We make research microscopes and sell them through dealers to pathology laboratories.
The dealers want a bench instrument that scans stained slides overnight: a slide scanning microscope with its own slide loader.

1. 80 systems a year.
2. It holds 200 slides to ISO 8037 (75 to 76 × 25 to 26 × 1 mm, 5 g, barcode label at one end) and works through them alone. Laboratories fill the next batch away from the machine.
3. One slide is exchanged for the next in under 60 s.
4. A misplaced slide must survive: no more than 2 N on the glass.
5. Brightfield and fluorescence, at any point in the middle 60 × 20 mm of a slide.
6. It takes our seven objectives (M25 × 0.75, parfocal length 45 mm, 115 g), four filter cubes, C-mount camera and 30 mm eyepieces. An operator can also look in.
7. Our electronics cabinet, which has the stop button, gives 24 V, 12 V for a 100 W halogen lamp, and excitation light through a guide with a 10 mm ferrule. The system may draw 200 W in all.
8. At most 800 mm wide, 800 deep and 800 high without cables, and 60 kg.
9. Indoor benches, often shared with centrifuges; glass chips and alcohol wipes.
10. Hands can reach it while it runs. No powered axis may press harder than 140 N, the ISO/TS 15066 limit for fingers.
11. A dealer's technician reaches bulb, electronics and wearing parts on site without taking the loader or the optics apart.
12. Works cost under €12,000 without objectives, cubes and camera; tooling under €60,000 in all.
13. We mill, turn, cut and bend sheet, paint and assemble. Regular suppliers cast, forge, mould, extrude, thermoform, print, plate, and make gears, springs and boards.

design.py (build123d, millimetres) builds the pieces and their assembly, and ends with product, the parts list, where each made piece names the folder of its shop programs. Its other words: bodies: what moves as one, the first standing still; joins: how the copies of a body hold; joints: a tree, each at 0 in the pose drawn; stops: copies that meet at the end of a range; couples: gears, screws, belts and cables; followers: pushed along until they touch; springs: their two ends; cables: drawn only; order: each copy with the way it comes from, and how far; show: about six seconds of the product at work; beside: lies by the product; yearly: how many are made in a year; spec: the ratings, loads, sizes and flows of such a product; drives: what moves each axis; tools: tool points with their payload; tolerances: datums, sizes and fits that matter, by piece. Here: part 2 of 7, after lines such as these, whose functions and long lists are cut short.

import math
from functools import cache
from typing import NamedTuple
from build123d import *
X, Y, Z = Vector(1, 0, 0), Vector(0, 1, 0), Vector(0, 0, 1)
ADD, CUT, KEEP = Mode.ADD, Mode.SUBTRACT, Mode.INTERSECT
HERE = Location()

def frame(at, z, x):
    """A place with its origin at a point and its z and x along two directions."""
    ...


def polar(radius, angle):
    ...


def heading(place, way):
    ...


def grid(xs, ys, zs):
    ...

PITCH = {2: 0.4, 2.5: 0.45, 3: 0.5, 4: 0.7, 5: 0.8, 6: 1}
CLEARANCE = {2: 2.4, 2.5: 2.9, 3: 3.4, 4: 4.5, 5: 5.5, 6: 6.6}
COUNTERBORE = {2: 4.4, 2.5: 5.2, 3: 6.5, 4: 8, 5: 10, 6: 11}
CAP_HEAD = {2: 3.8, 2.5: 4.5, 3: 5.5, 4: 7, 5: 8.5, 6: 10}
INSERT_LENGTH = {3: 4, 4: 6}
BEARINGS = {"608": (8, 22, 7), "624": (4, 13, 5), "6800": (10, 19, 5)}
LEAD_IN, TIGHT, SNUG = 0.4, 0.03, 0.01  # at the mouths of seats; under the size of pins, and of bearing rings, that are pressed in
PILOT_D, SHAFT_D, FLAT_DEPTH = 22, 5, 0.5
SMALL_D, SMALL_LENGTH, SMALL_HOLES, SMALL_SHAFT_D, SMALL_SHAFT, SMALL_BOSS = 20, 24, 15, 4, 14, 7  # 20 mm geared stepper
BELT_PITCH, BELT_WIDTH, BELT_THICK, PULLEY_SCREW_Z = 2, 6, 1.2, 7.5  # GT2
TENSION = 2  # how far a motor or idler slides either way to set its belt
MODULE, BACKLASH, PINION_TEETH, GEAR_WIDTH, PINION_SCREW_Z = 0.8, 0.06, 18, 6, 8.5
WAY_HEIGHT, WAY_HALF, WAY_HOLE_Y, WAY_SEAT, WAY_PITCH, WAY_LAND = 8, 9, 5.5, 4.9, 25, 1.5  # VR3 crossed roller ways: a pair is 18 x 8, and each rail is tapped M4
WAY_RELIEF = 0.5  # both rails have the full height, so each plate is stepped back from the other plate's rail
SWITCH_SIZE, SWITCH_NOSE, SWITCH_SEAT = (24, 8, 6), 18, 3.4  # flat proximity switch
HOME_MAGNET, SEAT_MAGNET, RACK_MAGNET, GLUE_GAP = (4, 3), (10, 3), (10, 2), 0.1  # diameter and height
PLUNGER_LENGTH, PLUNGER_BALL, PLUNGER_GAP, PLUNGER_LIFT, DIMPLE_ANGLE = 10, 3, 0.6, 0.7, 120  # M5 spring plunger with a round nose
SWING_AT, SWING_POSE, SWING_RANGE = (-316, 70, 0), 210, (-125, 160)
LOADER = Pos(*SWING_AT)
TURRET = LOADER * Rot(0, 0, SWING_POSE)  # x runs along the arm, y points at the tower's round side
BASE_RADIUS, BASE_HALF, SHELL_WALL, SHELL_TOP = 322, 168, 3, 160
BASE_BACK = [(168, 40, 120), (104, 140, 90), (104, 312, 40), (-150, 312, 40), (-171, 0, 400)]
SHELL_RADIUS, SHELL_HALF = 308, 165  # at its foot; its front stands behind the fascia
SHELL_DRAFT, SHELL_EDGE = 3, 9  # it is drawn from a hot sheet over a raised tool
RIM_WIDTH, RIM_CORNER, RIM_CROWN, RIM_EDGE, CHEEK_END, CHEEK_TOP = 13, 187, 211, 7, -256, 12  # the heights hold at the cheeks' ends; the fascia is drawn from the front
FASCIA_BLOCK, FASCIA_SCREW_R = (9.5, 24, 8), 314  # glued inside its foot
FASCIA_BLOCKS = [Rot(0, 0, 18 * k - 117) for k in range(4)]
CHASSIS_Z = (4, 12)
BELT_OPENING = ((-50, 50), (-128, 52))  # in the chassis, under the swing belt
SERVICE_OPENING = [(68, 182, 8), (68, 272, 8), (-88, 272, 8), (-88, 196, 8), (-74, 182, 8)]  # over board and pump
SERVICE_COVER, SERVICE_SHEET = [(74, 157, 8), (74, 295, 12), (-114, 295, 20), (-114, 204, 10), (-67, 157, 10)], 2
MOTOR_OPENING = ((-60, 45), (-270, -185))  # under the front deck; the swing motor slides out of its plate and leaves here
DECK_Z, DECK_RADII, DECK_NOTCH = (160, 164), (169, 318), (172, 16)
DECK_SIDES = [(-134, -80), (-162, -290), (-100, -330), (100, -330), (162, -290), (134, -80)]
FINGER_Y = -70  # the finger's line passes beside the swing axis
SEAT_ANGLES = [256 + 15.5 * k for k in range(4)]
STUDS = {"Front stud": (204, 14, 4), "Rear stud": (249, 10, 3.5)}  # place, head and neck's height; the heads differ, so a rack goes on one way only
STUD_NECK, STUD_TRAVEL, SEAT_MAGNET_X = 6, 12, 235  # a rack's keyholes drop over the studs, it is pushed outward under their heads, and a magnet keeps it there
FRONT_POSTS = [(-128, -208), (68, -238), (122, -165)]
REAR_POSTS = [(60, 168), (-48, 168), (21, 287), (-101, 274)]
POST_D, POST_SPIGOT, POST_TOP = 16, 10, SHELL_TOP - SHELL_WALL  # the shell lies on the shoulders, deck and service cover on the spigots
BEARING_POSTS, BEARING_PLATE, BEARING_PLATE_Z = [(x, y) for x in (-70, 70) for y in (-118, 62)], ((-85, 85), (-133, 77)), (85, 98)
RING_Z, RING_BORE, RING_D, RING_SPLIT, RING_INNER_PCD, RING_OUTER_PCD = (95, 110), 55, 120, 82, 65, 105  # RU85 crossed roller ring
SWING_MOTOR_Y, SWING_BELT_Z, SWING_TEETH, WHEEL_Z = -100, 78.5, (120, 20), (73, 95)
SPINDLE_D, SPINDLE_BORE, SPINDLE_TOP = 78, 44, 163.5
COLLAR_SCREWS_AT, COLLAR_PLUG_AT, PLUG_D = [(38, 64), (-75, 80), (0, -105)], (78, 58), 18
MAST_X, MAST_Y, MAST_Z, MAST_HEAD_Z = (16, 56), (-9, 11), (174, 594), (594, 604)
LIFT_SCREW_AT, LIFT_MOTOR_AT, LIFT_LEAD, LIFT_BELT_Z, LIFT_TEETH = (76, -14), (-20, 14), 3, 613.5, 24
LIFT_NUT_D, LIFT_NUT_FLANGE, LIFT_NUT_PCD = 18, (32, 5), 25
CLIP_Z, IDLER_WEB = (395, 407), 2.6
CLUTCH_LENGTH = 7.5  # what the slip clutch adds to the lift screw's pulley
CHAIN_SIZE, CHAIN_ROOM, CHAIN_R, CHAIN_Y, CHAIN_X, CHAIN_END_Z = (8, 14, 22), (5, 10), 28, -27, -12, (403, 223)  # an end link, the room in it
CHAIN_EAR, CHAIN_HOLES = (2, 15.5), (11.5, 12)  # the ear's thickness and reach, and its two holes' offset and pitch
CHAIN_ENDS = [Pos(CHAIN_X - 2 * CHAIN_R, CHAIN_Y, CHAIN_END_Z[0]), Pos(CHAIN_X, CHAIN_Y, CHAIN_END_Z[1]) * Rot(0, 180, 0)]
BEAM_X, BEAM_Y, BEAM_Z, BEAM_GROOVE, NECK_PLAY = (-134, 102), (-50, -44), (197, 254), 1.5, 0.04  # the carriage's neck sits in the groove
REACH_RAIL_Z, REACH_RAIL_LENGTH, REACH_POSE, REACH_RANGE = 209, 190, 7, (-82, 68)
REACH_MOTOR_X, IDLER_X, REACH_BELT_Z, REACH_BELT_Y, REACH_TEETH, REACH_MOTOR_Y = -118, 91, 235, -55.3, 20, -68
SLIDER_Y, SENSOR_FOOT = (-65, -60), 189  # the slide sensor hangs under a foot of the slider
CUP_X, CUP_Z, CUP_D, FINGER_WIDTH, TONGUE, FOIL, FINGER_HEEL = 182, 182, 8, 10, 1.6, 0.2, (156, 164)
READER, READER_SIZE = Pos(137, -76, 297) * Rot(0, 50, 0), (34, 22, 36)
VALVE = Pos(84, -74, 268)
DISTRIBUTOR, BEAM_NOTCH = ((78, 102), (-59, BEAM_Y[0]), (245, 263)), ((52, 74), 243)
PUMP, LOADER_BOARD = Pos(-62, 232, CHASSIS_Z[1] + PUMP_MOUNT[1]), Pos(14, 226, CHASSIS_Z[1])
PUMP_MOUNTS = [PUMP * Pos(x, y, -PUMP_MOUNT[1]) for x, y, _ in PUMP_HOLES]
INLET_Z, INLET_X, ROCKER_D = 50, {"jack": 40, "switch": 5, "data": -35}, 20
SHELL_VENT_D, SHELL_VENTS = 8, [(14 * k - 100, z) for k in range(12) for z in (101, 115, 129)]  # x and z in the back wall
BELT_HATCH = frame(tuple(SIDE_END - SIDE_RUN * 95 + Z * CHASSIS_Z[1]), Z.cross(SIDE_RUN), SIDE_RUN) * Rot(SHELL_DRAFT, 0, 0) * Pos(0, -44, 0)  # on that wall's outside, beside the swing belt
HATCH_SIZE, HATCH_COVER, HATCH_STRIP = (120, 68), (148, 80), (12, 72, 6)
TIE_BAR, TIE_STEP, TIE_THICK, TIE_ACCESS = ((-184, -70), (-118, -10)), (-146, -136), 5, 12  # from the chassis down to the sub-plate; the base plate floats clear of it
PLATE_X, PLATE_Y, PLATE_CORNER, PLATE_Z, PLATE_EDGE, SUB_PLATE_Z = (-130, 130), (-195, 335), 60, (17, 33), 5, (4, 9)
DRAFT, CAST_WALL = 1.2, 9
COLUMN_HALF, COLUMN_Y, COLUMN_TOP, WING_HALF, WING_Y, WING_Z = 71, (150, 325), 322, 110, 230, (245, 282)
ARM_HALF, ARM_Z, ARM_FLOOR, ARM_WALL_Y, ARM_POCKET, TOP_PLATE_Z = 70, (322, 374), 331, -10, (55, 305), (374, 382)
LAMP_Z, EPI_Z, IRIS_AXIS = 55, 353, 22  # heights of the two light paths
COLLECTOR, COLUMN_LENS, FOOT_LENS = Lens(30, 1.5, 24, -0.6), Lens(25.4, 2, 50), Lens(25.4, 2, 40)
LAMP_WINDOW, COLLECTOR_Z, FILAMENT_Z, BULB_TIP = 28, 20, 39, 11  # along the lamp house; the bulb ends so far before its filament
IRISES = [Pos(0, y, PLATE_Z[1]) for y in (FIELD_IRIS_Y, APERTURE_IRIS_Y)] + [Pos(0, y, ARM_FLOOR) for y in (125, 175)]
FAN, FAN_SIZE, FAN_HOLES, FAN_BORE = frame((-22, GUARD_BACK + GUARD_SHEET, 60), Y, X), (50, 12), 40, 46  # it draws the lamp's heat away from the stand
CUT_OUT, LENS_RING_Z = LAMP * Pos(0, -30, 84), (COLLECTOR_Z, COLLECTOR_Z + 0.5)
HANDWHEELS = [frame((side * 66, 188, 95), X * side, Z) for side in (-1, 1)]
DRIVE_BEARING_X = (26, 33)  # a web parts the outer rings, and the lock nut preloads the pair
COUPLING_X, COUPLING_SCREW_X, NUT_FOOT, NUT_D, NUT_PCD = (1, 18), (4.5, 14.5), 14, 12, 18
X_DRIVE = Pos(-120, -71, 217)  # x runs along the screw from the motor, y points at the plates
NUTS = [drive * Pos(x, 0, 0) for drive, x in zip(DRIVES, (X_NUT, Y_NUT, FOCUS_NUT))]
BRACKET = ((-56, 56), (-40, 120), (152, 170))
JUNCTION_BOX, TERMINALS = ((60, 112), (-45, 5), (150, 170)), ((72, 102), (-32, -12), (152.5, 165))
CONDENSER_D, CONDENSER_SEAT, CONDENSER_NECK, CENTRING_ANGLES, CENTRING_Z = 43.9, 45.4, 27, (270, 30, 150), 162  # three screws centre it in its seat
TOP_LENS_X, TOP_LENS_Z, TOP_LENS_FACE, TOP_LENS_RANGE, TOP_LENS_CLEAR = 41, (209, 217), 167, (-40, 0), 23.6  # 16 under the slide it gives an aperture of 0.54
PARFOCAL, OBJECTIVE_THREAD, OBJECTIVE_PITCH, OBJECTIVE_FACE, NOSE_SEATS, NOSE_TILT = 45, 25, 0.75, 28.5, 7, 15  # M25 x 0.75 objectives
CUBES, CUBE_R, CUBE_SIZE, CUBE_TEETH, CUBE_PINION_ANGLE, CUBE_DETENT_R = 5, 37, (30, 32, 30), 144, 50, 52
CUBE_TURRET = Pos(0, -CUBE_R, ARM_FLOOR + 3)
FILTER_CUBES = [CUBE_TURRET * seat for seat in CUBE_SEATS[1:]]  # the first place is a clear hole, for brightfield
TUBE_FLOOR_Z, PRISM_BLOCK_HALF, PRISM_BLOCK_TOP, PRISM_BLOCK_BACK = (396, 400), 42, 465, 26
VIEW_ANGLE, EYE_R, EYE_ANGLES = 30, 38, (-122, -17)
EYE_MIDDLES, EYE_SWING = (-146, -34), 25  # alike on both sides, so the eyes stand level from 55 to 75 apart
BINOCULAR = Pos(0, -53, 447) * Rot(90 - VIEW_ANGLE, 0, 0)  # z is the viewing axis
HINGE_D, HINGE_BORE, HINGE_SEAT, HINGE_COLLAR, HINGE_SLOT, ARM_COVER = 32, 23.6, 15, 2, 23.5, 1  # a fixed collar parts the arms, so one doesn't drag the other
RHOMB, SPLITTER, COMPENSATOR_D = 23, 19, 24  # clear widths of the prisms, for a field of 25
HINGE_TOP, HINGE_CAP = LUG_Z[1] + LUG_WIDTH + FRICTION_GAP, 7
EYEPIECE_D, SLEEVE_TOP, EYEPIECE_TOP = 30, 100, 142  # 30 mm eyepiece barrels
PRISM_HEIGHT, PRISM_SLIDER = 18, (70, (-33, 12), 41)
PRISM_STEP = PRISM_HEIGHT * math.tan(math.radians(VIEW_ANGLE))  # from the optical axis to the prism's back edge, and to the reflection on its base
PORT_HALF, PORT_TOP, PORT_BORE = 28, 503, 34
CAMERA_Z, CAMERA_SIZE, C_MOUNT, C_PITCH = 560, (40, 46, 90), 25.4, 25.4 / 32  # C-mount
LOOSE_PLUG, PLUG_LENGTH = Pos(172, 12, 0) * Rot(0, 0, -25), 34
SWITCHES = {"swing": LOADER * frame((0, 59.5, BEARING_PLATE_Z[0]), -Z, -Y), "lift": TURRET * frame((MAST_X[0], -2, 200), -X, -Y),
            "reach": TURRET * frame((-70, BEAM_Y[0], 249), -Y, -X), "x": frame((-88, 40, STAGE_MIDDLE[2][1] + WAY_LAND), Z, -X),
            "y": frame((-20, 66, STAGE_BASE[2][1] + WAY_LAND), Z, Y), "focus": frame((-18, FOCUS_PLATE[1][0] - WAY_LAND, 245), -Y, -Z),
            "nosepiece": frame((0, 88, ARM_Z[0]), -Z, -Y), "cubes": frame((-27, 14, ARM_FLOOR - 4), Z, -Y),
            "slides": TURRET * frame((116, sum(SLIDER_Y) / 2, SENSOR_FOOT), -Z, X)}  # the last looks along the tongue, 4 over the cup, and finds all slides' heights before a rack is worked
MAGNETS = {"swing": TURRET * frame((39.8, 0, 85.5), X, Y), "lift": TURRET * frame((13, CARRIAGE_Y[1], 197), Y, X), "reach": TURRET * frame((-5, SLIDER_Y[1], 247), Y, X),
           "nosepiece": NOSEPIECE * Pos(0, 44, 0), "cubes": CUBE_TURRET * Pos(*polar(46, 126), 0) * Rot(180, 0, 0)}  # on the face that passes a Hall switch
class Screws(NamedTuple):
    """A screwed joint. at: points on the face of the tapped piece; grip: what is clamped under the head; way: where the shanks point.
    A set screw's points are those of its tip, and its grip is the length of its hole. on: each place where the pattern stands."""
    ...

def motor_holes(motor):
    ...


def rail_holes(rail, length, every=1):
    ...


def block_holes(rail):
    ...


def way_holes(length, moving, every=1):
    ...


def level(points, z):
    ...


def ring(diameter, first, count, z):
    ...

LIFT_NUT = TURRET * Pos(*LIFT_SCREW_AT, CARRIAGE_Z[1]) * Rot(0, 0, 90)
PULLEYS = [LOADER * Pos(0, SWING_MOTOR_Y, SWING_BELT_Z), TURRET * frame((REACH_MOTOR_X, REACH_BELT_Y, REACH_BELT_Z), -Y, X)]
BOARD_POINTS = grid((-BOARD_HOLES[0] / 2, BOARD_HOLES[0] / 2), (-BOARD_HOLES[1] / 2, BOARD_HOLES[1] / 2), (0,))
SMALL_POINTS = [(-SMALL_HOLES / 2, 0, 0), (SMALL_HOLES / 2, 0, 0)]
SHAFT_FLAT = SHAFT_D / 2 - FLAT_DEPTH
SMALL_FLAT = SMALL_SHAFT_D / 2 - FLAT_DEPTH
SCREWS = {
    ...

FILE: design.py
    "Tube clamp screw": Screws(4, 20, 24, -Y, [(0, 20.5, 389)], "set"),
    "Dovetail screw": Screws(3, 10, 4, -Z, ring(32.6, 30, 3, TUBE_FLOOR_Z[0]), "flat"),  # none lies behind the clamp screw's tip
    "Tube floor screw": Screws(3, 10, 4, Z, grid((-34, 34), (-50, 19), TUBE_FLOOR_Z[1:]), "flat"),
    "Tube cover screw": Screws(3, 8, 4, Z, grid((-68, 68), (28,), TUBE_FLOOR_Z[1:]), "flat"),
    "Port screw": Screws(3, 35, 28, -Z, grid((-20, 20), (-20, 20), (PRISM_BLOCK_TOP,))),
    "Port clamp screw": Screws(4, 10, 11.5, -Y, [(0, PORT_BORE / 2 - 0.05, 495)], "set"),
    "Hinge clamp screw": Screws(3, 30, PRISM_BLOCK_HALF - HINGE_D / 2, -X, [(HINGE_D / 2, 0, -8)], on=(BINOCULAR,)),
    "Hinge cap screw": Screws(2.5, 8, 4, -Z, [(*polar((HINGE_D + HINGE_BORE) / 4, EYE_MIDDLES[1] + 180 + side * 68), HINGE_TOP) for side in (-1, 1)], on=(BINOCULAR,)),
}
LOCKED = ("Pulley screw", "Motor coupling screw", "Spindle coupling screw", "Pinion screw", "Top lens screw", "Swing wheel screw", "Spindle screw", "Axle screw", "Adapter screw", "X gib screw",
          "Y gib screw", "Focus gib screw", "Swing motor screw", "Lift motor screw", "Reach motor screw", "Drive motor screw", "Small motor screw", "Pump screw", "Nut screw", "Nut bracket screw",
          "Nut arm screw", "Lift nut screw", "Slider screw", "Belt clamp screw", "Levelling screw", "Fan screw")  # what turns, shakes or holds a setting gets thread lock
INSERTED = ("Tower foot screw", "Tower cap screw", "Nose screw", "Bezel screw", "Tube cover screw")


class Dowels(NamedTuple):
    """Two pins that set one piece to another. at: points on the joint's face; way: toward the piece that they are pressed into."""
    d: float
    way: Vector
    at: list
    tight: str
    slip: str
    on: Location = HERE


DOWEL_LENGTH, SLIP = 12, 0.02
DOWELS = {  # their holes are reamed through both pieces once these are aligned
    "Column pin": Dowels(5, -Z, level([(-40, 200), (80, 275)], PLATE_Z[1]), "Base plate", "Column"),
    "Arm pin": Dowels(5, -Z, level([(-42, 172), (42, 272)], ARM_Z[0]), "Column", "Stand arm"),
    "Focus plate pin": Dowels(5, Y, [(-50, COLUMN_Y[0], 145), (50, COLUMN_Y[0], 283)], "Column", "Focus plate"),
    "Bracket pin": Dowels(5, -Y, grid((-33, 33), BRACKET[1][1:], (161,)), "Stage bracket", "Focus carriage"),
    "Carrier pin": Dowels(5, -Z, level([(-24, 46), (20, -5)], ARM_Z[0]), "Nosepiece carrier", "Stand arm"),
    "Mast pin": Dowels(4, -Z, level([(20, 6), (52, -4)], MAST_Z[0]), "Turntable", "Mast", TURRET),
}


def dowel_seats(name, piece=HERE):
    """Where a joint's pins stand, seen from a piece's place: z points out of the piece that grips them."""
    p = DOWELS[name]
    return [piece.inverse() * p.on * Plane(at, z_dir=-p.way).location for at in p.at]


def screw_seats(name, piece=HERE, copies=slice(None)):
    """Where a joint's screws enter, seen from a piece's place: z points back along the shanks."""
    s = SCREWS[name]
    return [piece.inverse() * place * Plane(at, z_dir=-s.way).location for place in list(s.on)[copies] for at in s.at]


# ---------------------------------------------------------------- features
FACES = {"x": (Plane.YZ, X), "y": (Plane.XZ, Y), "z": (Plane.XY, Z)}


def shape(points):
    """A flat outline through corners (u, v) or (u, v, radius)."""
    with BuildSketch() as sketch:
        with BuildLine():
            Polyline(*[p[:2] for p in points], close=True)
        make_face()
        for u, v, radius in (p for p in points if len(p) == 3 and p[2]):
            fillet(sketch.vertices().sort_by_distance((u, v, 0))[0], radius)
    return sketch.sketch


def corners(us, vs, radius=0):
    return [(us[0], vs[0], radius), (us[1], vs[0], radius), (us[1], vs[1], radius), (us[0], vs[1], radius)]


def slab(outline, span, axis="z", mode=ADD, on=HERE):
    """An outline, or its corners, extruded over a span along an axis."""
    plane, way = FACES[axis]
    face = on * Pos(way * span[0]) * plane.location * (shape(outline) if isinstance(outline, list) else outline)
    extrude(face, span[1] - span[0], dir=heading(on, way), mode=mode)


def block(xs, ys, zs, radius=0, axis="z", mode=ADD, on=HERE):
    """A box over three spans; the edges along the axis are rounded."""
    us, vs, span = {"x": (ys, zs, xs), "y": (xs, zs, ys), "z": (xs, ys, zs)}[axis]
    slab(corners(us, vs, radius), span, axis, mode, on)


def both(size):
    return -size / 2, size / 2


def rod(d, span, at=(0, 0), axis="z", mode=ADD, on=HERE):
    """A cylinder over a span along an axis."""
    with BuildSketch() as sketch:
        with Locations(*(at if isinstance(at, list) else [at])):
            Circle(d / 2)
    slab(sketch.sketch, span, axis, mode, on)


def turned(profile, mode=ADD, places=(HERE,)):
    """A half section of corners (radius, z), revolved about z at each place."""
    with BuildPart() as body:
        revolve(Plane.XZ.location * shape(profile), Axis.Z)
    with Locations(*places):
        add(body.part, mode=mode)


def drafted(points, span, axis, radius, mode=ADD, draft=DRAFT):
    """An outline that narrows from the start of a span to its end, where its edges are rounded."""
    plane, way = FACES[axis]
    way = way * math.copysign(1, span[1] - span[0])
    face = (Pos(FACES[axis][1] * span[0]) * plane.location * shape(points)).face()
    with BuildPart() as body:
        extrude(face if face.normal_at().dot(way) > 0 else -face, abs(span[1] - span[0]), taper=draft)
        if radius:
            fillet(top_edges(body, Axis((0, 0, 0), way)), radius)
    add(body.part, mode=mode)


def bore(d, depth, places, lead=LEAD_IN):
    """A flat-bottomed seat that goes down z from each place, with a lead-in."""
    turned([(0, 0), (d / 2 + lead, 0), (d / 2, -lead), (d / 2, -depth), (0, -depth)], CUT, places)


def threaded(d, depth, places, through=False, above=0):
    """A tapped hole that goes down z from each place; a blind one has its tap drill's hole beyond."""
    core = (d - PITCH[d]) / 2
    drilled = depth + 2 * PITCH[d]
    end = [(0, -depth)] if through else [(core, -depth), (core, -drilled), (0, -drilled - 0.6 * core)]
    turned([(0, above), (d / 2, above), (d / 2, -depth), *end], CUT, places)


def tap(name, piece=HERE, copies=slice(None), through=0, above=0):
    """The tapped holes of a joint; through: the thickness that they pass."""
    s = SCREWS[name]
    if s.head == "set":
        turned([(0, -1.2), (s.d / 2, -1.2), (s.d / 2, s.grip + 1), (0, s.grip + 1)], CUT, screw_seats(name, piece, copies))
    else:
        threaded(s.d, through or math.ceil(s.length - s.grip + 1.5 * PITCH[s.d]), screw_seats(name, piece, copies), bool(through), above)


def clear(name, piece=HERE, copies=slice(None), sink=0, below=0):
    """The clearance holes of a joint; sink: the depth of their counterbores. Flat heads get their countersinks."""
    s = SCREWS[name]
    r, cone = CLEARANCE[s.d] / 2, 1.12 * s.d + 0.05
    if s.head == "flat":
        top = [(r, s.grip - cone + r), (cone, s.grip), (0, s.grip)]
    elif sink:
        top = [(r, s.grip), (COUNTERBORE[s.d] / 2, s.grip), (COUNTERBORE[s.d] / 2, s.grip + sink), (0, s.grip + sink)]
    else:
        top = [(r, s.grip), (0, s.grip)]
    turned([(0, -below), (r, -below), *top], CUT, screw_seats(name, piece, copies))


def dowel_holes(name, tight, depth=8, piece=HERE):
    """Reamed holes with a lead-in, in the piece that grips the pins or in the one that slips over them."""
    r = (DOWELS[name].d + (-TIGHT if tight else SLIP)) / 2
    places = [seat * Rot(0 if tight else 180, 0, 0) for seat in dowel_seats(name, piece)]
    turned([(0, 0), (r + LEAD_IN, 0), (r, -LEAD_IN), (r, -depth), (0, -depth - 0.6 * r)], CUT, places)


def insert_holes(name, piece=HERE):
    d = SCREWS[name].d
    turned(corners((0, (d + 1) / 2), (-INSERT_LENGTH[d] - 1.5, 0)), CUT, screw_seats(name, piece))


def one(index):
    return slice(index, index + 1)


def switch_hole(axis, piece=HERE, through=0):
    tap("Switch screw", piece, one(list(SWITCHES).index(axis)), through)


def arc_slot(radius, angles, width, span, on=HERE):
    with BuildSketch() as sketch:
        with BuildLine(mode=Mode.PRIVATE) as path:
            CenterArc((0, 0), radius, angles[0], angles[1] - angles[0])
        SlotArc(path.edge(), width)
    slab(sketch.sketch, span, mode=CUT, on=on)


def gear_rim(teeth, span):
    """Adds a rim of involute teeth of 20 degrees to a blank; a tooth is centred on +x."""
    pitch, pressure = MODULE * teeth / 2, math.radians(20)
    base, root, tip = pitch * math.cos(pressure), pitch - 1.25 * MODULE, pitch + MODULE
    start = max(root, base)

    def flank(r, side, k):
        angle = math.acos(min(base / r, 1))
        half = (math.pi * MODULE / 2 - BACKLASH) / (2 * pitch) - math.tan(angle) + angle + math.tan(pressure) - pressure
        return polar(r, 360 * k / teeth + side * math.degrees(half))

    edges = []
    for k in range(teeth):
        rise, fall = ([flank(r, side, k) for r in (start, pitch, tip)] for side in (-1, 1))
        gap = [fall[0], *([flank(root, 1, k), flank(root, -1, k + 1)] if start > root else []), flank(start, -1, k + 1)]
        edges += [Edge.make_three_point_arc(*rise), Edge.make_three_point_arc(rise[2], polar(tip, 360 * k / teeth), fall[2]), Edge.make_three_point_arc(*fall[::-1])]
        edges += [Edge.make_line(a, b) for a, b in zip(gap, gap[1:])]
    slab(Face(Wire(edges), [Wire.make_circle(gear_core(teeth) - 0.2)]), span)


def gear_core(teeth):
    return MODULE * (teeth / 2 - 1.5)


def slots(length, width, places, angle=90):
    with BuildSketch() as sketch:
        with Locations(*places):
            SlotOverall(length, width, angle)
    return sketch.sketch


def motor_slots(name, face, thick):
    """Slots for a motor's pilot and screws, along the y of its face."""
    s = SCREWS[name]
    for d, places, start in ((PILOT_D + 0.2, [(0, 0, 0)], 0), (CLEARANCE[s.d], s.at, 0), (COUNTERBORE[s.d], s.at, s.grip)):
        slab(slots(d + 2 * TENSION, d, places), (start, thick), mode=CUT, on=face)


def runner_reliefs(ways):
    """The plate that carries the ways steps down outside them, under the runners."""
    for way in ways:
        block(both(600), (0, 60), (-WAY_RELIEF, 0), mode=CUT, on=way)


def way_reliefs(ways):
    """The plate that carries the runners has a shallow groove over each way."""
    for way in ways:
        block(both(600), (-2 * WAY_HALF, 0), (WAY_HEIGHT, WAY_HEIGHT + WAY_RELIEF), mode=CUT, on=way)


def magnet_hole(axis, piece, depth=HOME_MAGNET[1]):
    rod(HOME_MAGNET[0] + GLUE_GAP, (-depth, 0.5), mode=CUT, on=piece.inverse() * MAGNETS[axis])


def dimples(places):
    """Shallow cones for a plunger's ball; z points into the piece."""
    half = math.radians(DIMPLE_ANGLE / 2)
    depth = PLUNGER_LIFT + PLUNGER_BALL / 2 * (1 / math.sin(half) - 1)
    turned([(0, 0), (depth * math.tan(half), 0), (0, depth)], CUT, places)


def top_edges(part, axis=Axis.Z):
    return part.faces().sort_by(axis)[-1].outer_wire().edges()


# ---------------------------------------------------------------- bought parts
@cache
def make_screw(head, d, length):
    with BuildPart() as screw:
        tip = [(0, -length), (0.38 * d, -length), (d / 2, -length + 0.12 * d)]
        tops = {"cap": [(d / 2, 0), (CAP_HEAD[d] / 2, 0), (CAP_HEAD[d] / 2, 0.9 * d), (CAP_HEAD[d] / 2 - 0.08 * d, d), (0, d)],
                "button": [(d / 2, 0), (0.95 * d, 0), (0.95 * d, 0.08 * d), (0.75 * d, 0.36 * d), (0.4 * d, 0.55 * d), (0, 0.55 * d)],
                "flat": [(d / 2, -0.62 * d), (1.12 * d, 0), (0, 0)], "set": [(d / 2, 0), (0, 0)]}[head]
        turned(tip + tops)
        with BuildSketch(Plane.XY.offset(tops[-1][1])):
            RegularPolygon({"cap": 0.4, "set": 0.25}.get(head, 0.31) * d, 6, major_radius=False)
        extrude(amount=-0.4 * d, mode=CUT)
    return screw.part


@cache
def make_tube(d, inside, span):
    """Inserts, pins, magnets, feet, lenses and other plain round parts."""
    with BuildPart() as tube:
        turned(corners((inside / 2, d / 2), span))
    return tube.part


@cache
def make_lens(lens):
    """Its flat lies on z = 0."""
    r = lens.d / 2
    with BuildPart() as glass:
        with BuildSketch(Plane.XZ):
            with BuildLine():
                Polyline((0, lens.thickness()), (0, 0), (r, 0), (r, lens.edge))
                crown = [(r * k / 8, lens.thickness(r * k / 8)) for k in range(9)]
                if lens.conic:
                    Spline(*crown)
                else:
                    ThreePointArc(*crown[::4])
            make_face()
        revolve(axis=Axis.Z)
    return glass.part


@cache
def make_glass(size):
    with BuildPart() as glass:
        block(both(size[0]), both(size[1]), (0, size[2]))
    return glass.part


@cache
def make_bearing_ring(name, outer):
    inside, outside, width = BEARINGS[name]
    split, mid, gap = inside / 2 + 0.16 * (outside - inside), width / 2, 0.01 * outer
    race = [(split + gap, 0), (split + gap, mid - 0.5), (split + gap + 0.5, mid), (split + gap, mid + 0.5), (split + gap, width)]
    side = (outside if outer else inside) / 2
    with BuildPart() as piece:
        turned(race + [(side, width), (side, 0)])
    return piece.part


@cache
def make_stepper(motor):
    with BuildPart() as case:
        block(both(motor.side), both(motor.side), (-motor.length, 0))
        rod(1.3 * motor.side, (-motor.length, 0), mode=KEEP)
        rod(PILOT_D, (0, 2))
        rod(SHAFT_D + 0.1, (-12, 2), mode=CUT)
        rod(14.2, (-20.1, -3.9), mode=CUT)
        rod(motor.screw, (-4.5, 0), [p[:2] for p in motor_holes(motor)], mode=CUT)
        block((-6, 6), (-3, 3), (-motor.length - 4, -motor.length))  # socket
    return case.part


@cache
def make_shaft(d, length, drum):
    with BuildPart() as shaft:
        turned([(0, -drum - 4), (7, -drum - 4), (7, -4), (d / 2, -4), (d / 2, length - 0.3), (d / 2 - 0.3, length), (0, length)])
        block((d / 2 - FLAT_DEPTH, d), (-d, d), (3, length), mode=CUT)
    return shaft.part


@cache
def make_small_motor():
    with BuildPart() as case:
        turned([(0, -SMALL_LENGTH), (SMALL_D / 2, -SMALL_LENGTH), (SMALL_D / 2, 0), (SMALL_BOSS / 2, 0), (SMALL_BOSS / 2, 2), (0, 2)])
        rod(SMALL_SHAFT_D + 0.1, (-5, 2), mode=CUT)
        rod(14.2, (-10.1, -3.9), mode=CUT)
        rod(2.5, (-3.6, 0), [p[:2] for p in SMALL_POINTS], mode=CUT)
    return case.part


def pulley_radius(teeth):
    return teeth * BELT_PITCH / (2 * math.pi) - 0.25


def pulley_grooves(teeth, span):
    rod(1.2, span, [polar(pulley_radius(teeth) - 0.15, 360 * k / teeth) for k in range(teeth)], mode=CUT)


@cache
def make_pulley(teeth, clutch=0):
    """clutch: the length of a slip clutch between the rim and the hub."""
    r = pulley_radius(teeth)
    case = [(10, 4.3), (10, 4.3 + clutch), (7, 4.3 + clutch)] if clutch else [(7, 4.3)]
    with BuildPart() as pulley:
        turned([(SHAFT_D / 2, -4.3), (r + 2, -4.3), (r + 2, -3.5), (r, -3.5), (r, 3.5), (r + 2, 3.5), (r + 2, 4.3), *case, (7, 10.5 + clutch), (SHAFT_D / 2, 10.5 + clutch)])
        pulley_grooves(teeth, (-3.5, 3.5))
        tap("Pulley screw", PULLEYS[0] * Pos(0, 0, -clutch), one(0))
    return pulley.part


@cache
def make_swing_wheel():
    r, low, high = pulley_radius(SWING_TEETH[0]), *WHEEL_Z
    with BuildPart() as wheel:
        turned([(SPINDLE_BORE / 2, low), (r + 2, low), (r + 2, low + 1), (r, low + 1), (r, low + 9.5), (r + 2, low + 9.5),
                (r + 2, high), (RING_BORE / 2 - 0.02, high), (RING_BORE / 2 - 0.02, high + 3), (SPINDLE_BORE / 2, high + 3)])
        pulley_grooves(SWING_TEETH[0], (low + 1, low + 9.5))
        clear("Swing wheel screw", TURRET)
        magnet_hole("swing", TURRET)
    return wheel.part


@cache
def make_belt(teeth, other_teeth, distance):
    """A closed belt round a pulley at the origin and one along +x."""
    def loop(grow):
        a, b = pulley_radius(teeth) + grow, pulley_radius(other_teeth) + grow
        lean = math.degrees(math.acos((a - b) / distance))
        ends = [(Vector(polar(a, side * lean)), Vector(polar(b, side * lean)) + X * distance) for side in (1, -1)]
        with BuildSketch() as sketch:
            with BuildLine():
                Line(*ends[0])
                ThreePointArc(ends[0][1], (distance + b, 0), ends[1][1])
                Line(*ends[1])
                ThreePointArc(ends[0][0], (-a, 0), ends[1][0])
            make_face()
        return sketch.sketch

    with BuildPart() as belt:
        slab(loop(BELT_THICK), both(BELT_WIDTH))
        slab(loop(0.01), both(BELT_WIDTH), mode=CUT)
    return belt.part


@cache
def make_idler_wheel():
    r = pulley_radius(REACH_TEETH)
    with BuildPart() as wheel:
        turned([(2.55, -4), (r + 2, -4), (r + 2, -3.4), (r, -3.4), (r, 3.4), (r + 2, 3.4), (r + 2, 4), (4.1, 4), (4.1, 2.4), (2.55, 2.4)])
    return wheel.part


@cache
def make_idler_stud():
    seat = REACH_BELT_Y - BEAM_Y[0]
    with BuildPart() as stud:
        turned([(0, seat - 6), (2, seat - 6), (2, seat), (4, seat), (4, -4.1), (2.5, -4.1), (2.5, 2.5), (4, 2.5), (4, 4), (0, 4)])
        with BuildSketch(Plane.XY.offset(4)):
            RegularPolygon(1.25, 6, major_radius=False)
        extrude(amount=-2.5, mode=CUT)
    return stud.part


@cache
def make_belt_clamp():
    run = REACH_BELT_Z - pulley_radius(REACH_TEETH)
    with BuildPart() as clamp:
        block((REACH_POSE - 16, REACH_POSE + 4), (SLIDER_Y[1], -51.5), (221, 233))
        block((REACH_POSE - 16, REACH_POSE + 4), (REACH_BELT_Y - BELT_WIDTH / 2 - 0.1, -51.5), (run - BELT_THICK - 0.02, run + 0.01), mode=CUT)
        tap("Belt clamp screw", TURRET, through=6)
    return clamp.part


def rail_section(rail, grow):
    w, h = rail.width / 2 + grow, rail.height + grow
    half = [(w, 0), (w, h - 3.5), (w - 1, h - 2.5), (w, h - 1.5), (w, h)]
    return half + [(-y, z) for y, z in reversed(half)]


@cache
def make_rail(rail, length):
    with BuildPart() as bar:
        slab(rail_section(rail, 0), both(length), "x")
        places = [p[:2] for p in rail_holes(rail, length)]
        rod(3.5, (0, rail.seat), places, mode=CUT)
        rod(6, (rail.seat, rail.height), places, mode=CUT)
    return bar.part


@cache
def make_rail_block(rail):
    with BuildPart() as runner:
        block(both(rail.block[0]), both(rail.block[1]), (2, rail.block[2]), 1)
        slab(rail_section(rail, 0.03), both(rail.block[0]), "x", CUT)
        rod(3, (rail.block[2] - 4, rail.block[2]), [p[:2] for p in block_holes(rail)], mode=CUT)
    return runner.part


@cache
def make_way(length, moving):
    """One rail of a crossed roller way; the roller cage is drawn on the fixed one."""
    mid = WAY_HEIGHT / 2
    places = [p[:2] for p in way_holes(length, moving)]
    with BuildPart() as bar:
        if moving:
            slab([(0.5, 0), (WAY_HALF, 0), (WAY_HALF, WAY_HEIGHT), (0.5, WAY_HEIGHT), (0.5, mid + 1.65), (2.15, mid), (0.5, mid - 1.65)], both(length), "x")
            rod(4, (WAY_HEIGHT - WAY_SEAT, WAY_HEIGHT), places, mode=CUT)
            rod(6, (0, WAY_HEIGHT - WAY_SEAT), places, mode=CUT)
        else:
            block(both(length), (-WAY_HALF, -0.5), (0, WAY_HEIGHT))
            slab([(-1, mid - 2.12), (0, mid - 2.12), (2.12, mid), (0, mid + 2.12), (-1, mid + 2.12)], both(0.65 * length), "x")
            rod(4 - PITCH[4], (0, WAY_SEAT), places, mode=CUT)  # an M3 screw passes through the core of its thread
            rod(6, (WAY_SEAT, WAY_HEIGHT), places, mode=CUT)
    return bar.part


@cache
def make_swing_ring(outer):
    low, high = RING_Z
    mid, split = (low + high) / 2, RING_SPLIT / 2
    race = [(split, low), (split, mid - 3), (split + 3, mid), (split, mid + 3), (split, high)]
    with BuildPart() as piece:
        if outer:
            turned([(r + 0.05, z) for r, z in race] + [(RING_D / 2, high), (RING_D / 2, low)])
            clear("Ring screw", LOADER, sink=6)
        else:
            turned(race + [(RING_BORE / 2, high), (RING_BORE / 2, low)])
            rod(5, RING_Z, [p[:2] for p in ring(RING_INNER_PCD, 0, 8, 0)], mode=CUT)
    return piece.part


@cache
def make_lift_screw():
    seat, top = MAST_HEAD_Z[1] - BEARINGS["608"][2], LIFT_BELT_Z + CLUTCH_LENGTH + 11
    with BuildPart() as screw:
        turned([(0, 167), (4, 167), (4, 176), (6, 176), (6, seat), (4, seat), (4, seat + 12), (SHAFT_D / 2, seat + 12), (SHAFT_D / 2, top), (0, top)])
        block((SHAFT_FLAT, 5), (-5, 5), (seat + 13, top), mode=CUT)
    return screw.part


@cache
def make_lift_nut():
    d, thick = LIFT_NUT_FLANGE
    with BuildPart() as nut:
        turned([(6.03, -24), (LIFT_NUT_D / 2 - 0.02, -24), (LIFT_NUT_D / 2 - 0.02, 0), (d / 2, 0), (d / 2, thick), (6.03, thick)])
        clear("Lift nut screw", LIFT_NUT)
    return nut.part


@cache
def make_lock_nut(d, collar, height):
    with BuildPart() as nut:
        rod(collar, (0, 1))
        with BuildSketch(Plane.XY.offset(1)):
            RegularPolygon(collar / 2, 6, major_radius=False)
        extrude(amount=height - 1)
        rod(d, (0, height), mode=CUT)
    return nut.part


@cache
def make_nut(d, flats, height):
    with BuildPart() as nut:
        with BuildSketch():
            RegularPolygon(flats / 2, 6, major_radius=False)
            Circle(d / 2, mode=CUT)
        extrude(amount=height)
    return nut.part


@cache
def make_drive_screw(end):
    shoulder = DRIVE_BEARING_X[1] + BEARINGS["624"][2]
    with BuildPart() as screw:
        rod(4, (11, shoulder), axis="x")
        rod(6, (shoulder, end), axis="x")
        block((11, COUPLING_X[1]), (SMALL_FLAT, 3), (-3, 3), mode=CUT)
    return screw.part


@cache
def make_drive_nut():
    with BuildPart() as nut:
        rod(24, (4, 7.5), axis="x")
        block((4, 7.5), (-13, 13), (-8, 8), mode=KEEP)
        rod(NUT_D - 0.04, (-6, 4), axis="x")
        rod(6.06, (-6, 7.5), axis="x", mode=CUT)
        clear("Nut screw", NUTS[0], one(0))
    return nut.part


@cache
def make_coupling():
    with BuildPart() as coupling:
        rod(13, COUPLING_X, axis="x")
        rod(SHAFT_D, (COUPLING_X[0], 9), axis="x", mode=CUT)
        rod(4, (9, COUPLING_X[1]), axis="x", mode=CUT)
        for x, side in ((8, 1), (9.5, -1), (11, 1)):  # the slits that let it flex
            block((x - 0.2, x + 0.2), (-7, 7), sorted((-3.5 * side, 7 * side)), mode=CUT)
        tap("Motor coupling screw", X_DRIVE, one(0))
        tap("Spindle coupling screw", X_DRIVE, one(0))
    return coupling.part


@cache
def make_switch():
    length, width, height = SWITCH_SIZE
    with BuildPart() as switch:
        block((SWITCH_NOSE - length, SWITCH_NOSE), both(width), (0, height), 1)
        clear("Switch screw", SWITCHES["x"], one(3), sink=3)
    return switch.part


@cache
def make_plunger():
    with BuildPart() as body:
        turned([(0, -PLUNGER_GAP - PLUNGER_LENGTH), (2.5, -PLUNGER_GAP - PLUNGER_LENGTH), (2.5, -PLUNGER_GAP), (1.52, -PLUNGER_GAP), (1.52, -6), (0, -6)])
        block((-3, 3), (-0.4, 0.4), (-PLUNGER_GAP - PLUNGER_LENGTH, -PLUNGER_LENGTH + 0.4), mode=CUT)
    return body.part


@cache
def make_plunger_ball():
    centre = PLUNGER_LIFT - PLUNGER_BALL / 2
    with BuildPart() as ball:
        with Locations((0, 0, centre)):
            Sphere(PLUNGER_BALL / 2)
        rod(PLUNGER_BALL - 0.02, (-6 + PLUNGER_LIFT + PLUNGER_GAP, centre))
    return ball.part


@cache
def make_stud_part(d, height, thread, stud, socket=0):
    """Buffers, rubber mounts and spacers: a body on z = 0 with a stud below it, and a tapped socket in its top."""
    with BuildPart() as piece:
        rod(d, (0, height))
        rod(thread, (-stud, 0))
        if socket:
            rod(thread, (height - socket, height), mode=CUT)
    return piece.part


@cache
def make_rack_stud(name):
    """Its neck clamps the seat to the deck, and the cone of its head finds the rack's keyhole."""
    _, head, neck = STUDS[name]
    with BuildPart() as stud:
        turned([(0, -6.5), (2, -6.5), (2, 0), (STUD_NECK / 2, 0), (STUD_NECK / 2, neck), (head / 2, neck), (head / 2, neck + 1), (head / 2 - 2.5, neck + 3.5), (0, neck + 3.5)])
        with BuildSketch(Plane.XY.offset(neck + 3.5)):
            RegularPolygon(1.25, 6, major_radius=False)
        extrude(amount=-2.5, mode=CUT)
    return stud.part


@cache
def make_fan():
    side, thick = FAN_SIZE
    with BuildPart() as fan:
        block(both(side), both(side), (0, thick), 4)
        rod(FAN_BORE, (0, thick - 1), mode=CUT)
        slab(slots(30, 3, [(5 * k, 0) for k in range(-3, 4)]), (thick - 1, thick), mode=CUT)
        rod(22, (1, thick - 1))
        for k in range(7):
            block((10, FAN_BORE / 2 - 1), both(1), (2, thick - 3), on=Rot(0, 0, 360 * k / 7))
        tap("Fan screw", FAN, through=thick)
    return fan.part


@cache
def make_panel_socket(thread, d, deep):
    with BuildPart() as socket:
        turned([(0, -deep), (thread / 2, -deep), (thread / 2, 0), (d / 2, 0), (d / 2, 2), (thread / 2 - 1.2, 2), (thread / 2 - 1.2, -5), (0, -5)])
    return socket.part


@cache
def make_rocker():
    with BuildPart() as switch:
        r, behind = ROCKER_D / 2 - 0.1, -SHELL_WALL - 0.1
        turned([(0, -11), (r, -11), (r, 0), (11.5, 0), (11.5, 2), (0, 2)])
        slab([(-r + 0.5, -9), (r - 0.5, -9), (r + 0.5, behind), (-r - 0.5, behind)], both(4), "y")  # its two clips spring out behind the wall
        block(both(7.8), both(4.8), (-17, -11))
        slab([(-7, 2), (7, 2), (7, 5), (-7, 3)], both(10), "y")
    return switch.part


@cache
def make_pump():
    with BuildPart() as pump:
        block((-19, 19), (-35, 35), (0, 4), 4)
        block((-16, 16), (-24, 0), (4, 40), 3)
        rod(27, (0, 25), (0, 18), "y")
        turned([(0, 40), (1, 40), (1, 44), (1.3, 44), (0.9, 48), (0, 48)], places=[Pos(x, -12, 0) for x in (-7, 7)])  # barbs
        clear("Pump screw", LOADER * PUMP)
    return pump.part


@cache
def make_valve():
    with BuildPart() as valve:
        block((-9, 9), (-9, 9), (-14, 2), 2)
        turned([(0, 2), (9, 2), (9, 20, 3), (0, 20)])
        clear("Valve screw", TURRET * VALVE, sink=6)
    return valve.part


@cache
def make_reader():
    with BuildPart() as reader:
        length, width, height = READER_SIZE
        slab([(-length / 2, -height / 2, 4), (length / 2, -height / 2), (length / 2, height / 2, 3), (-length / 2, height / 2, 11)], both(width), "y")
        clear("Reader screw", TURRET * READER, sink=6)
    return reader.part


@cache
def make_reader_window():
    with BuildPart() as window:
        block((READER_SIZE[0] / 2, READER_SIZE[0] / 2 + 5), both(READER_SIZE[1]), (-18, 14), 2, "x")
    return window.part


@cache
def make_cup():
    with BuildPart() as cup:
        turned([(CUP_D / 2, 0), (CUP_D / 2, 1), (1, 1), (1, 0.5), (CUP_D / 2 - 0.8, 0)])
    return cup.part


@cache
def make_nipple():
    with BuildPart() as nipple:
        turned([(0.7, 0), (0.98, 0), (0.98, 6), (1.25, 6), (0.9, 9), (0.7, 9)])
    return nipple.part


@cache
def make_cable_clip():
    with BuildPart() as clip:
        rod(20.2, CLIP_Z)
        block((0, MAST_X[0]), (-2, 4), CLIP_Z)
        block((MAST_X[0] - 2, MAST_X[0]), (-4, 6), (CLIP_Z[0], CLIP_Z[1] + 14), 2, "x")
        rod(18.6, CLIP_Z, mode=CUT)
        clear("Cable clip screw", TURRET)
    return clip.part


@cache
def make_chain_end():
    """It clamps cable and hose; the chain between the two is drawn with the cables"""
    (thick, width, length), (ear, reach) = CHAIN_SIZE, CHAIN_EAR
    with BuildPart() as link:
        block(both(thick), both(width), both(length), 0.8)
        block((-thick / 2, ear - thick / 2), (0, reach), both(length), 2, "x")
        block(both(CHAIN_ROOM[0]), both(CHAIN_ROOM[1]), both(length), mode=CUT)
        clear("Chain screw", TURRET * CHAIN_ENDS[0], one(0))
    return link.part


@cache
def make_plug():
    with BuildPart() as plug:
        turned([(0, -4), (7, -4), (7, 0), (PLUG_D / 2, 0), (PLUG_D / 2, 1.5, 1), (0, 1.5)])
    return plug.part


@cache
def make_iris():
    with BuildPart() as iris:
        block((-30, 30), (-6, 6), (0, 4), 2)
        block((-20, 20), (-6, 6), (4, 2 * IRIS_AXIS - 2), 5, "y")
        rod(12, (6, 20), (14, 35), "y")  # its stepper
        rod(16, (-6, 6), (0, IRIS_AXIS), "y", CUT)
        rod(30.1, (-6, 0.05), (0, IRIS_AXIS), "y", CUT)
        rod(33.1, (-3.05, 0.05), (0, IRIS_AXIS), "y", CUT)
        clear("Iris screw", IRISES[0], one(0))
    return iris.part


@cache
def make_iris_ring():
    with BuildPart() as blades:
        rod(30, (-7, 0), (0, IRIS_AXIS), "y")
        rod(33, (-3, 0), (0, IRIS_AXIS), "y")
        slab(shape([(u, IRIS_AXIS + v) for u, v in (polar(7, 36 * k) for k in range(10))]), (-7, 0), "y", CUT)
    return blades.part


@cache
def make_encoder():
    with BuildPart() as encoder:
        turned([(0, -18), (12, -18), (12, 0), (22, 0), (22, 3), (7, 3), (7, 7), (3.05, 7), (3.05, -3.9), (7.1, -3.9), (7.1, -10.1), (0, -10.1)])
        clear("Encoder screw", HANDWHEELS[0], one(0))
    return encoder.part

@cache
def make_objective(length):
    with BuildPart() as objective:
        r = OBJECTIVE_THREAD / 2
        turned([(8, 4.5), (r, 4.5), (r, 0), (13.5, 0), (13.5, -9), (12.5, -10), (12.5, 12 - length), (11, 10 - length), (11, 5 - length), (5, -length), (2, -length), (8, -10)])
    return objective.part


@cache
def make_cube():
    with BuildPart() as cube:
        block(both(CUBE_SIZE[0]), both(CUBE_SIZE[1]), (0, CUBE_SIZE[2]), 2)
        rod(20, (0, CUBE_SIZE[2]), mode=CUT)
        rod(18, (0, CUBE_SIZE[1] / 2), (0, EPI_Z - CUBE_TURRET.position.Z - GEAR_WIDTH), "y", CUT)
        tap("Cube screw", FILTER_CUBES[0], one(0), through=5)
    return cube.part


@cache
def make_condenser():
    seat, neck, top = BRACKET[2][1], CONDENSER_NECK / 2, TOP_LENS_Z[0] - 3
    with BuildPart() as condenser:
        turned([(15, seat - 14), (CONDENSER_D / 2, seat - 14), (CONDENSER_D / 2, seat), (26, seat), (26, seat + 15), (23, seat + 18),
                (neck, seat + 18), (neck, top), (neck - 1.2, top), (neck - 1.2, seat + 14), (15, seat + 5)])
    return condenser.part


@cache
def make_lamp():
    """A halogen lamp in its ceramic socket, whose stud screws into the lamp cap."""
    with BuildPart() as lamp:
        turned([(0, FILAMENT_Z - BULB_TIP), (5.5, FILAMENT_Z - BULB_TIP + 2, 2), (5.5, 64), (9, 64), (9, 78), (3, 78), (3, 84), (0, 84)])
    return lamp.part


def make_lens_ring():
    """A split ring, drawn a little into the seat that it springs against."""
    with BuildPart() as spring:
        rod(COLLECTOR.d + 0.5, LENS_RING_Z)
        rod(COLLECTOR.d - 2.8, LENS_RING_Z, mode=CUT)
        block((0, COLLECTOR.d), both(3), LENS_RING_Z, mode=CUT)
    return spring.part


@cache
def make_eyepiece():
    top = EYEPIECE_TOP - SLEEVE_TOP
    with BuildPart() as eyepiece:
        r = EYEPIECE_D / 2 - 0.02
        turned([(12.5, -24), (r, -24), (r, 0), (17.5, 0), (17.5, 12), (18.8, 13), (18.8, 26), (17.5, 27), (17.5, 30), (19, 31), (19, top, 1.5), (14.5, top),
                (12, top - 5), (12, top - 8), (11, top - 8), (12.5, top - 20)])
        rod(2, (12.5, 26.5), [polar(19.2, 12 * k) for k in range(30)], mode=CUT)  # the ribs of its dioptre ring
    return eyepiece.part


def rhomb_plan(width):
    return slots(EYE_R + width, width, [(EYE_R / 2, 0)], 0)


@cache
def make_eye_prism():
    """Flat on its four long faces and edged round at the ends; a wedge is cemented on the mirror face at the hinge."""
    end = EYE_R + RHOMB / 2
    with BuildPart() as prism:
        slab(rhomb_plan(RHOMB), (0, RHOMB))
        slab([(end - RHOMB - 1, -1), (end + 1, -1), (end + 1, RHOMB + 1)], both(2 * RHOMB), "y", CUT)
    return prism.part


@cache
def make_prism(name):
    """The viewing prism; the same with a wedge cemented on its slope, through which half of the light goes on; or a block of that height."""
    step, high = PRISM_STEP, PRISM_HEIGHT
    viewing = [(step, 0), (-3 * step, 0), (-2 * step, high)]
    with BuildPart() as prism:
        slab({"Viewing prism": viewing, "Beam splitter": [*viewing, (step, high)], "Glass block": corners(both(21), (0, high))}[name], both(SPLITTER), "x")
    return prism.part


@cache
def make_camera():
    with BuildPart() as camera:
        block(both(CAMERA_SIZE[0]), both(CAMERA_SIZE[1]), (0, CAMERA_SIZE[2]), 2)
        rod(C_MOUNT, (0, 6), mode=CUT)
        rod(20, (6, 17.526), mode=CUT)  # the sensor lies at the C-mount's flange distance
        block((-13, -5), (-13, 13), (CAMERA_SIZE[2] - 5, CAMERA_SIZE[2]), 1, mode=CUT)
        rod(9, (CAMERA_SIZE[2] - 5, CAMERA_SIZE[2]), (11, -8), mode=CUT)
    return camera.part


@cache
def make_data_plug():
    with BuildPart() as plug:
        block((-4, 4), (-13, 13), (-5, 0), 1)
        slab([(-19, 0), (19, 0), (19, 24, 4), (6, 38), (-6, 38), (-19, 24, 4)], (-6.5, 6.5), "x")
    return plug.part


@cache
def make_power_plug():
    with BuildPart() as plug:
        turned([(0, -5), (4.5, -5), (4.5, 0), (5.5, 0), (5.5, 17), (0, 17)])
    return plug.part


@cache
def make_plug_boot():
    with BuildPart() as boot:
        turned([(0, 17), (5.8, 17), (5.8, 30), (3.5, 42), (0, 42)])
    return boot.part


@cache
def make_loose_plug():
    with BuildPart() as plug:
        slab([(-16, -18), (16, -18), (16, 8, 3), (6, 20), (-6, 20), (-16, 8, 3)], (0, 15))
        block((-9, 9), (-24, -18), (3.5, 11.5), 2, "y")
    return plug.part


@cache
def make_cable_plug():
    with BuildPart() as plug:
        turned([(0, -5), (4.8, -5), (4.8, 2), (7.5, 2), (7.5, 14), (6.5, 15), (6.5, 26), (4.5, PLUG_LENGTH), (0, PLUG_LENGTH)])
    return plug.part


@cache
def make_grommet(hole, wall):
    """Its inner lip snaps behind the wall."""
    r = hole / 2
    with BuildPart() as grommet:
        turned([(r - 1.3, -wall - 1.5), (r - 0.3, -wall - 1.5), (r + 0.6, -wall - 0.3), (r + 0.6, -wall), (r, -wall), (r, 0), (r + 1.5, 0), (r + 1.5, 1.5, 0.7), (r - 1.3, 1.5)])
    return grommet.part


@cache
def make_terminals():
    with BuildPart() as terminals:
        block(*TERMINALS)
    return terminals.part


@cache
def make_distributor():
    with BuildPart() as box:
        block(*DISTRIBUTOR, 1.5, "y")
        clear("Distributor screw", TURRET, sink=4)
    return box.part


@cache
def make_o_ring():
    with BuildPart() as seal:
        Torus(HINGE_D / 2 + 1, 1)
    return seal.part


# ---------------------------------------------------------------- loader: base
@cache
def base_outline(inset=0, front=BASE_RADIUS, half=BASE_HALF, corner=RIM_EDGE):
    side = -math.sqrt(front ** 2 - half ** 2)
    with BuildSketch() as outline:
        with BuildLine():
            Polyline((half, side), *[p[:2] for p in BASE_BACK], (-half, side))
            ThreePointArc((-half, side), (0, -front), (half, side))
        make_face()
        for x, y, radius in [*BASE_BACK, (half, side, corner), (-half, side, corner)]:
            fillet(outline.vertices().sort_by_distance((x, y, 0))[0], radius)
        if inset:
            offset(amount=-inset)
    return outline.sketch


@cache
def make_chassis():
    thick = CHASSIS_Z[1] - CHASSIS_Z[0]
    with BuildPart() as chassis:
        slab(base_outline(), CHASSIS_Z)
        clear("Post screw", LOADER)
        clear("Fascia screw", LOADER)
        tap("Tie screw", LOADER, through=thick)
        threaded(3, thick, [LOADER_BOARD * Pos(*p) for p in BOARD_POINTS] + PUMP_MOUNTS, True)
        block(*BELT_OPENING, CHASSIS_Z, 12, mode=CUT)  # it also lets the cooling air in
    return chassis.part


def shell_inset(z):
    """How far the shell's wall has leant in from its foot."""
    return (z - CHASSIS_Z[1]) * math.tan(math.radians(SHELL_DRAFT))


@cache
def shell_form(wall, low):
    """The shell's outside from a height upward."""
    with BuildPart() as form:
        foot = base_outline(shell_inset(low) + wall / math.cos(math.radians(SHELL_DRAFT)), SHELL_RADIUS, SHELL_HALF, 24)
        extrude(Pos(0, 0, low) * foot, SHELL_TOP - wall - low, dir=Z, taper=SHELL_DRAFT)
        fillet(top_edges(form), SHELL_EDGE - wall)
    return form.part


def back_wall(x, z):
    return frame((x, BASE_BACK[2][1] - shell_inset(z), z), Y, X) * Rot(SHELL_DRAFT, 0, 0)


def inlet(name):
    return back_wall(INLET_X[name], INLET_Z)


SHELL_FOOT = CHASSIS_Z[1] + 0.5
TIE_NOTCH = ((TIE_BAR[1][0] - SWING_AT[1] - 2, TIE_BAR[1][1] - SWING_AT[1] + 2), CHASSIS_Z[1] + TIE_THICK + 1)  # its ends and its top


@cache
def shell_blank():
    with BuildPart() as blank:
        add(shell_form(0, SHELL_FOOT))
        add(shell_form(SHELL_WALL, SHELL_FOOT - 1), mode=CUT)
    return blank.part


@cache
def make_base_shell():
    """A tub of one wall; its openings are routed and drilled."""
    top, through = (POST_TOP - 1, SHELL_TOP), (-SHELL_WALL - 1, 1)
    with BuildPart() as shell:
        add(shell_blank())
        rod(SPINDLE_D + 12, top, mode=CUT)
        rod(POST_SPIGOT + 2, top, FRONT_POSTS + REAR_POSTS, mode=CUT)
        slab(SERVICE_OPENING, top, mode=CUT)
        block(*MOTOR_OPENING, top, 8, mode=CUT)
        block((140, 180), TIE_NOTCH[0], (0, TIE_NOTCH[1]), mode=CUT)
        block(both(HATCH_SIZE[0]), both(HATCH_SIZE[1]), through, 8, mode=CUT, on=BELT_HATCH)
        clear("Belt cover screw", LOADER, below=0.5)
        for name, d in (("jack", 8.5), ("data", 12.5), ("switch", ROCKER_D)):
            rod(d, through, mode=CUT, on=inlet(name))
        turned(corners((0, SHELL_VENT_D / 2), through), CUT, [back_wall(*at) for at in SHELL_VENTS])
    return shell.part


@cache
def fascia_form(wall, back, low):
    """The fascia's outside from a plane forward and from a height upward."""
    slope = math.tan(math.radians(SHELL_DRAFT))
    half = BASE_HALF + (CHEEK_END + math.sqrt(BASE_RADIUS ** 2 - BASE_HALF ** 2)) * slope
    with BuildSketch() as view:
        with BuildLine():
            Polyline((-half, RIM_CORNER), (-half, low - 30), (half, low - 30), (half, RIM_CORNER))
            ThreePointArc((half, RIM_CORNER), (0, RIM_CROWN), (-half, RIM_CORNER))
        make_face()
        fillet(view.vertices(), CHEEK_TOP + 2)
        if wall:
            offset(amount=(back - CHEEK_END) * slope - wall)
    with BuildPart() as form:
        extrude(Pos(0, back, 0) * Plane.XZ.location * view.sketch, BASE_RADIUS + back + 1, dir=-Y, taper=SHELL_DRAFT)
        rod(2 * (BASE_RADIUS - wall), (low - 40, 2 * RIM_CROWN), mode=KEEP)
        fillet(top_edges(form, Axis((0, 0, 0), -Y)), RIM_EDGE - wall)
    return form.part


@cache
def fascia_blank():
    with BuildPart() as blank:
        add(fascia_form(0, CHEEK_END, SHELL_FOOT))
        add(fascia_form(SHELL_WALL, CHEEK_END + 1, SHELL_FOOT), mode=CUT)
        block(both(400), both(800), (-50, SHELL_FOOT), mode=CUT)
    return blank.part


@cache
def make_fascia():
    """The curved front. Its top is routed back to a rim that arches over the deck and runs out in two cheeks."""
    with BuildSketch() as opening:
        Circle(BASE_RADIUS - RIM_WIDTH)
        Rectangle(2 * (BASE_HALF - CHEEK_TOP + 2), 800, mode=KEEP)
        fillet(opening.vertices(), 8)
    with BuildPart() as fascia:
        add(fascia_blank())
        slab(opening.sketch, (SHELL_TOP, RIM_CROWN + 1), mode=CUT)
    return fascia.part


@cache
def make_fascia_block():
    (deep, wide, high), inside = FASCIA_BLOCK, BASE_RADIUS - SHELL_WALL
    with BuildPart() as piece:
        block((inside - deep, BASE_RADIUS), both(wide), (CHASSIS_Z[1], CHASSIS_Z[1] + high), 2)
        rod(2 * inside, (CHASSIS_Z[1], CHASSIS_Z[1] + high), mode=KEEP)
        tap("Fascia screw", LOADER * FASCIA_BLOCKS[0], one(0), through=high)
    return piece.part


@cache
def post(length, spigot=0):
    with BuildPart() as piece:
        r = POST_D / 2
        turned([(0, 0), (r - 0.5, 0), (r, 0.5), (r, length - 0.5), (r - 0.5, length), (0, length)])
        if spigot:
            rod(POST_SPIGOT, (length, length + spigot))
        threaded(5, 10, [Pos(0, 0, length + spigot), Rot(180, 0, 0)])
    return piece.part


def make_bearing_post():
    return post(BEARING_PLATE_Z[0] - CHASSIS_Z[1])


def make_deck_post():
    return post(POST_TOP - CHASSIS_Z[1], SHELL_WALL)


@cache
def make_deck():
    thick = DECK_Z[1] - DECK_Z[0]
    with BuildPart() as deck:
        with BuildSketch(Plane.XY.offset(DECK_Z[0])) as outline:
            add(shape(DECK_SIDES))
            Circle(DECK_RADII[1], mode=KEEP)
            Circle(DECK_RADII[0], mode=CUT)
            fillet(outline.vertices(), 5)
            for angle in SEAT_ANGLES:
                add(Rot(0, 0, angle) * shape(corners((110, DECK_NOTCH[0]), (FINGER_Y - DECK_NOTCH[1] / 2, FINGER_Y + DECK_NOTCH[1] / 2), 3)), mode=CUT)
        extrude(amount=thick)
        clear("Deck screw", LOADER)
        for name in ("Seat screw", "Seat nose screw"):
            tap(name, LOADER, through=thick)
        threaded(4, thick, [Rot(0, 0, angle) * Pos(x, FINGER_Y, DECK_Z[1]) for angle in SEAT_ANGLES for x, *_ in STUDS.values()], True)
    return deck.part


@cache
def make_service_cover():
    with BuildPart() as cover:
        slab(SERVICE_COVER, (SHELL_TOP, SHELL_TOP + SERVICE_SHEET))
        clear("Service cover screw", LOADER)
    return cover.part


@cache
def make_belt_cover():
    with BuildPart() as cover:
        block(both(HATCH_COVER[0]), both(HATCH_COVER[1]), (0, SERVICE_SHEET), 6)
        clear("Belt cover screw", LOADER * BELT_HATCH)
    return cover.part
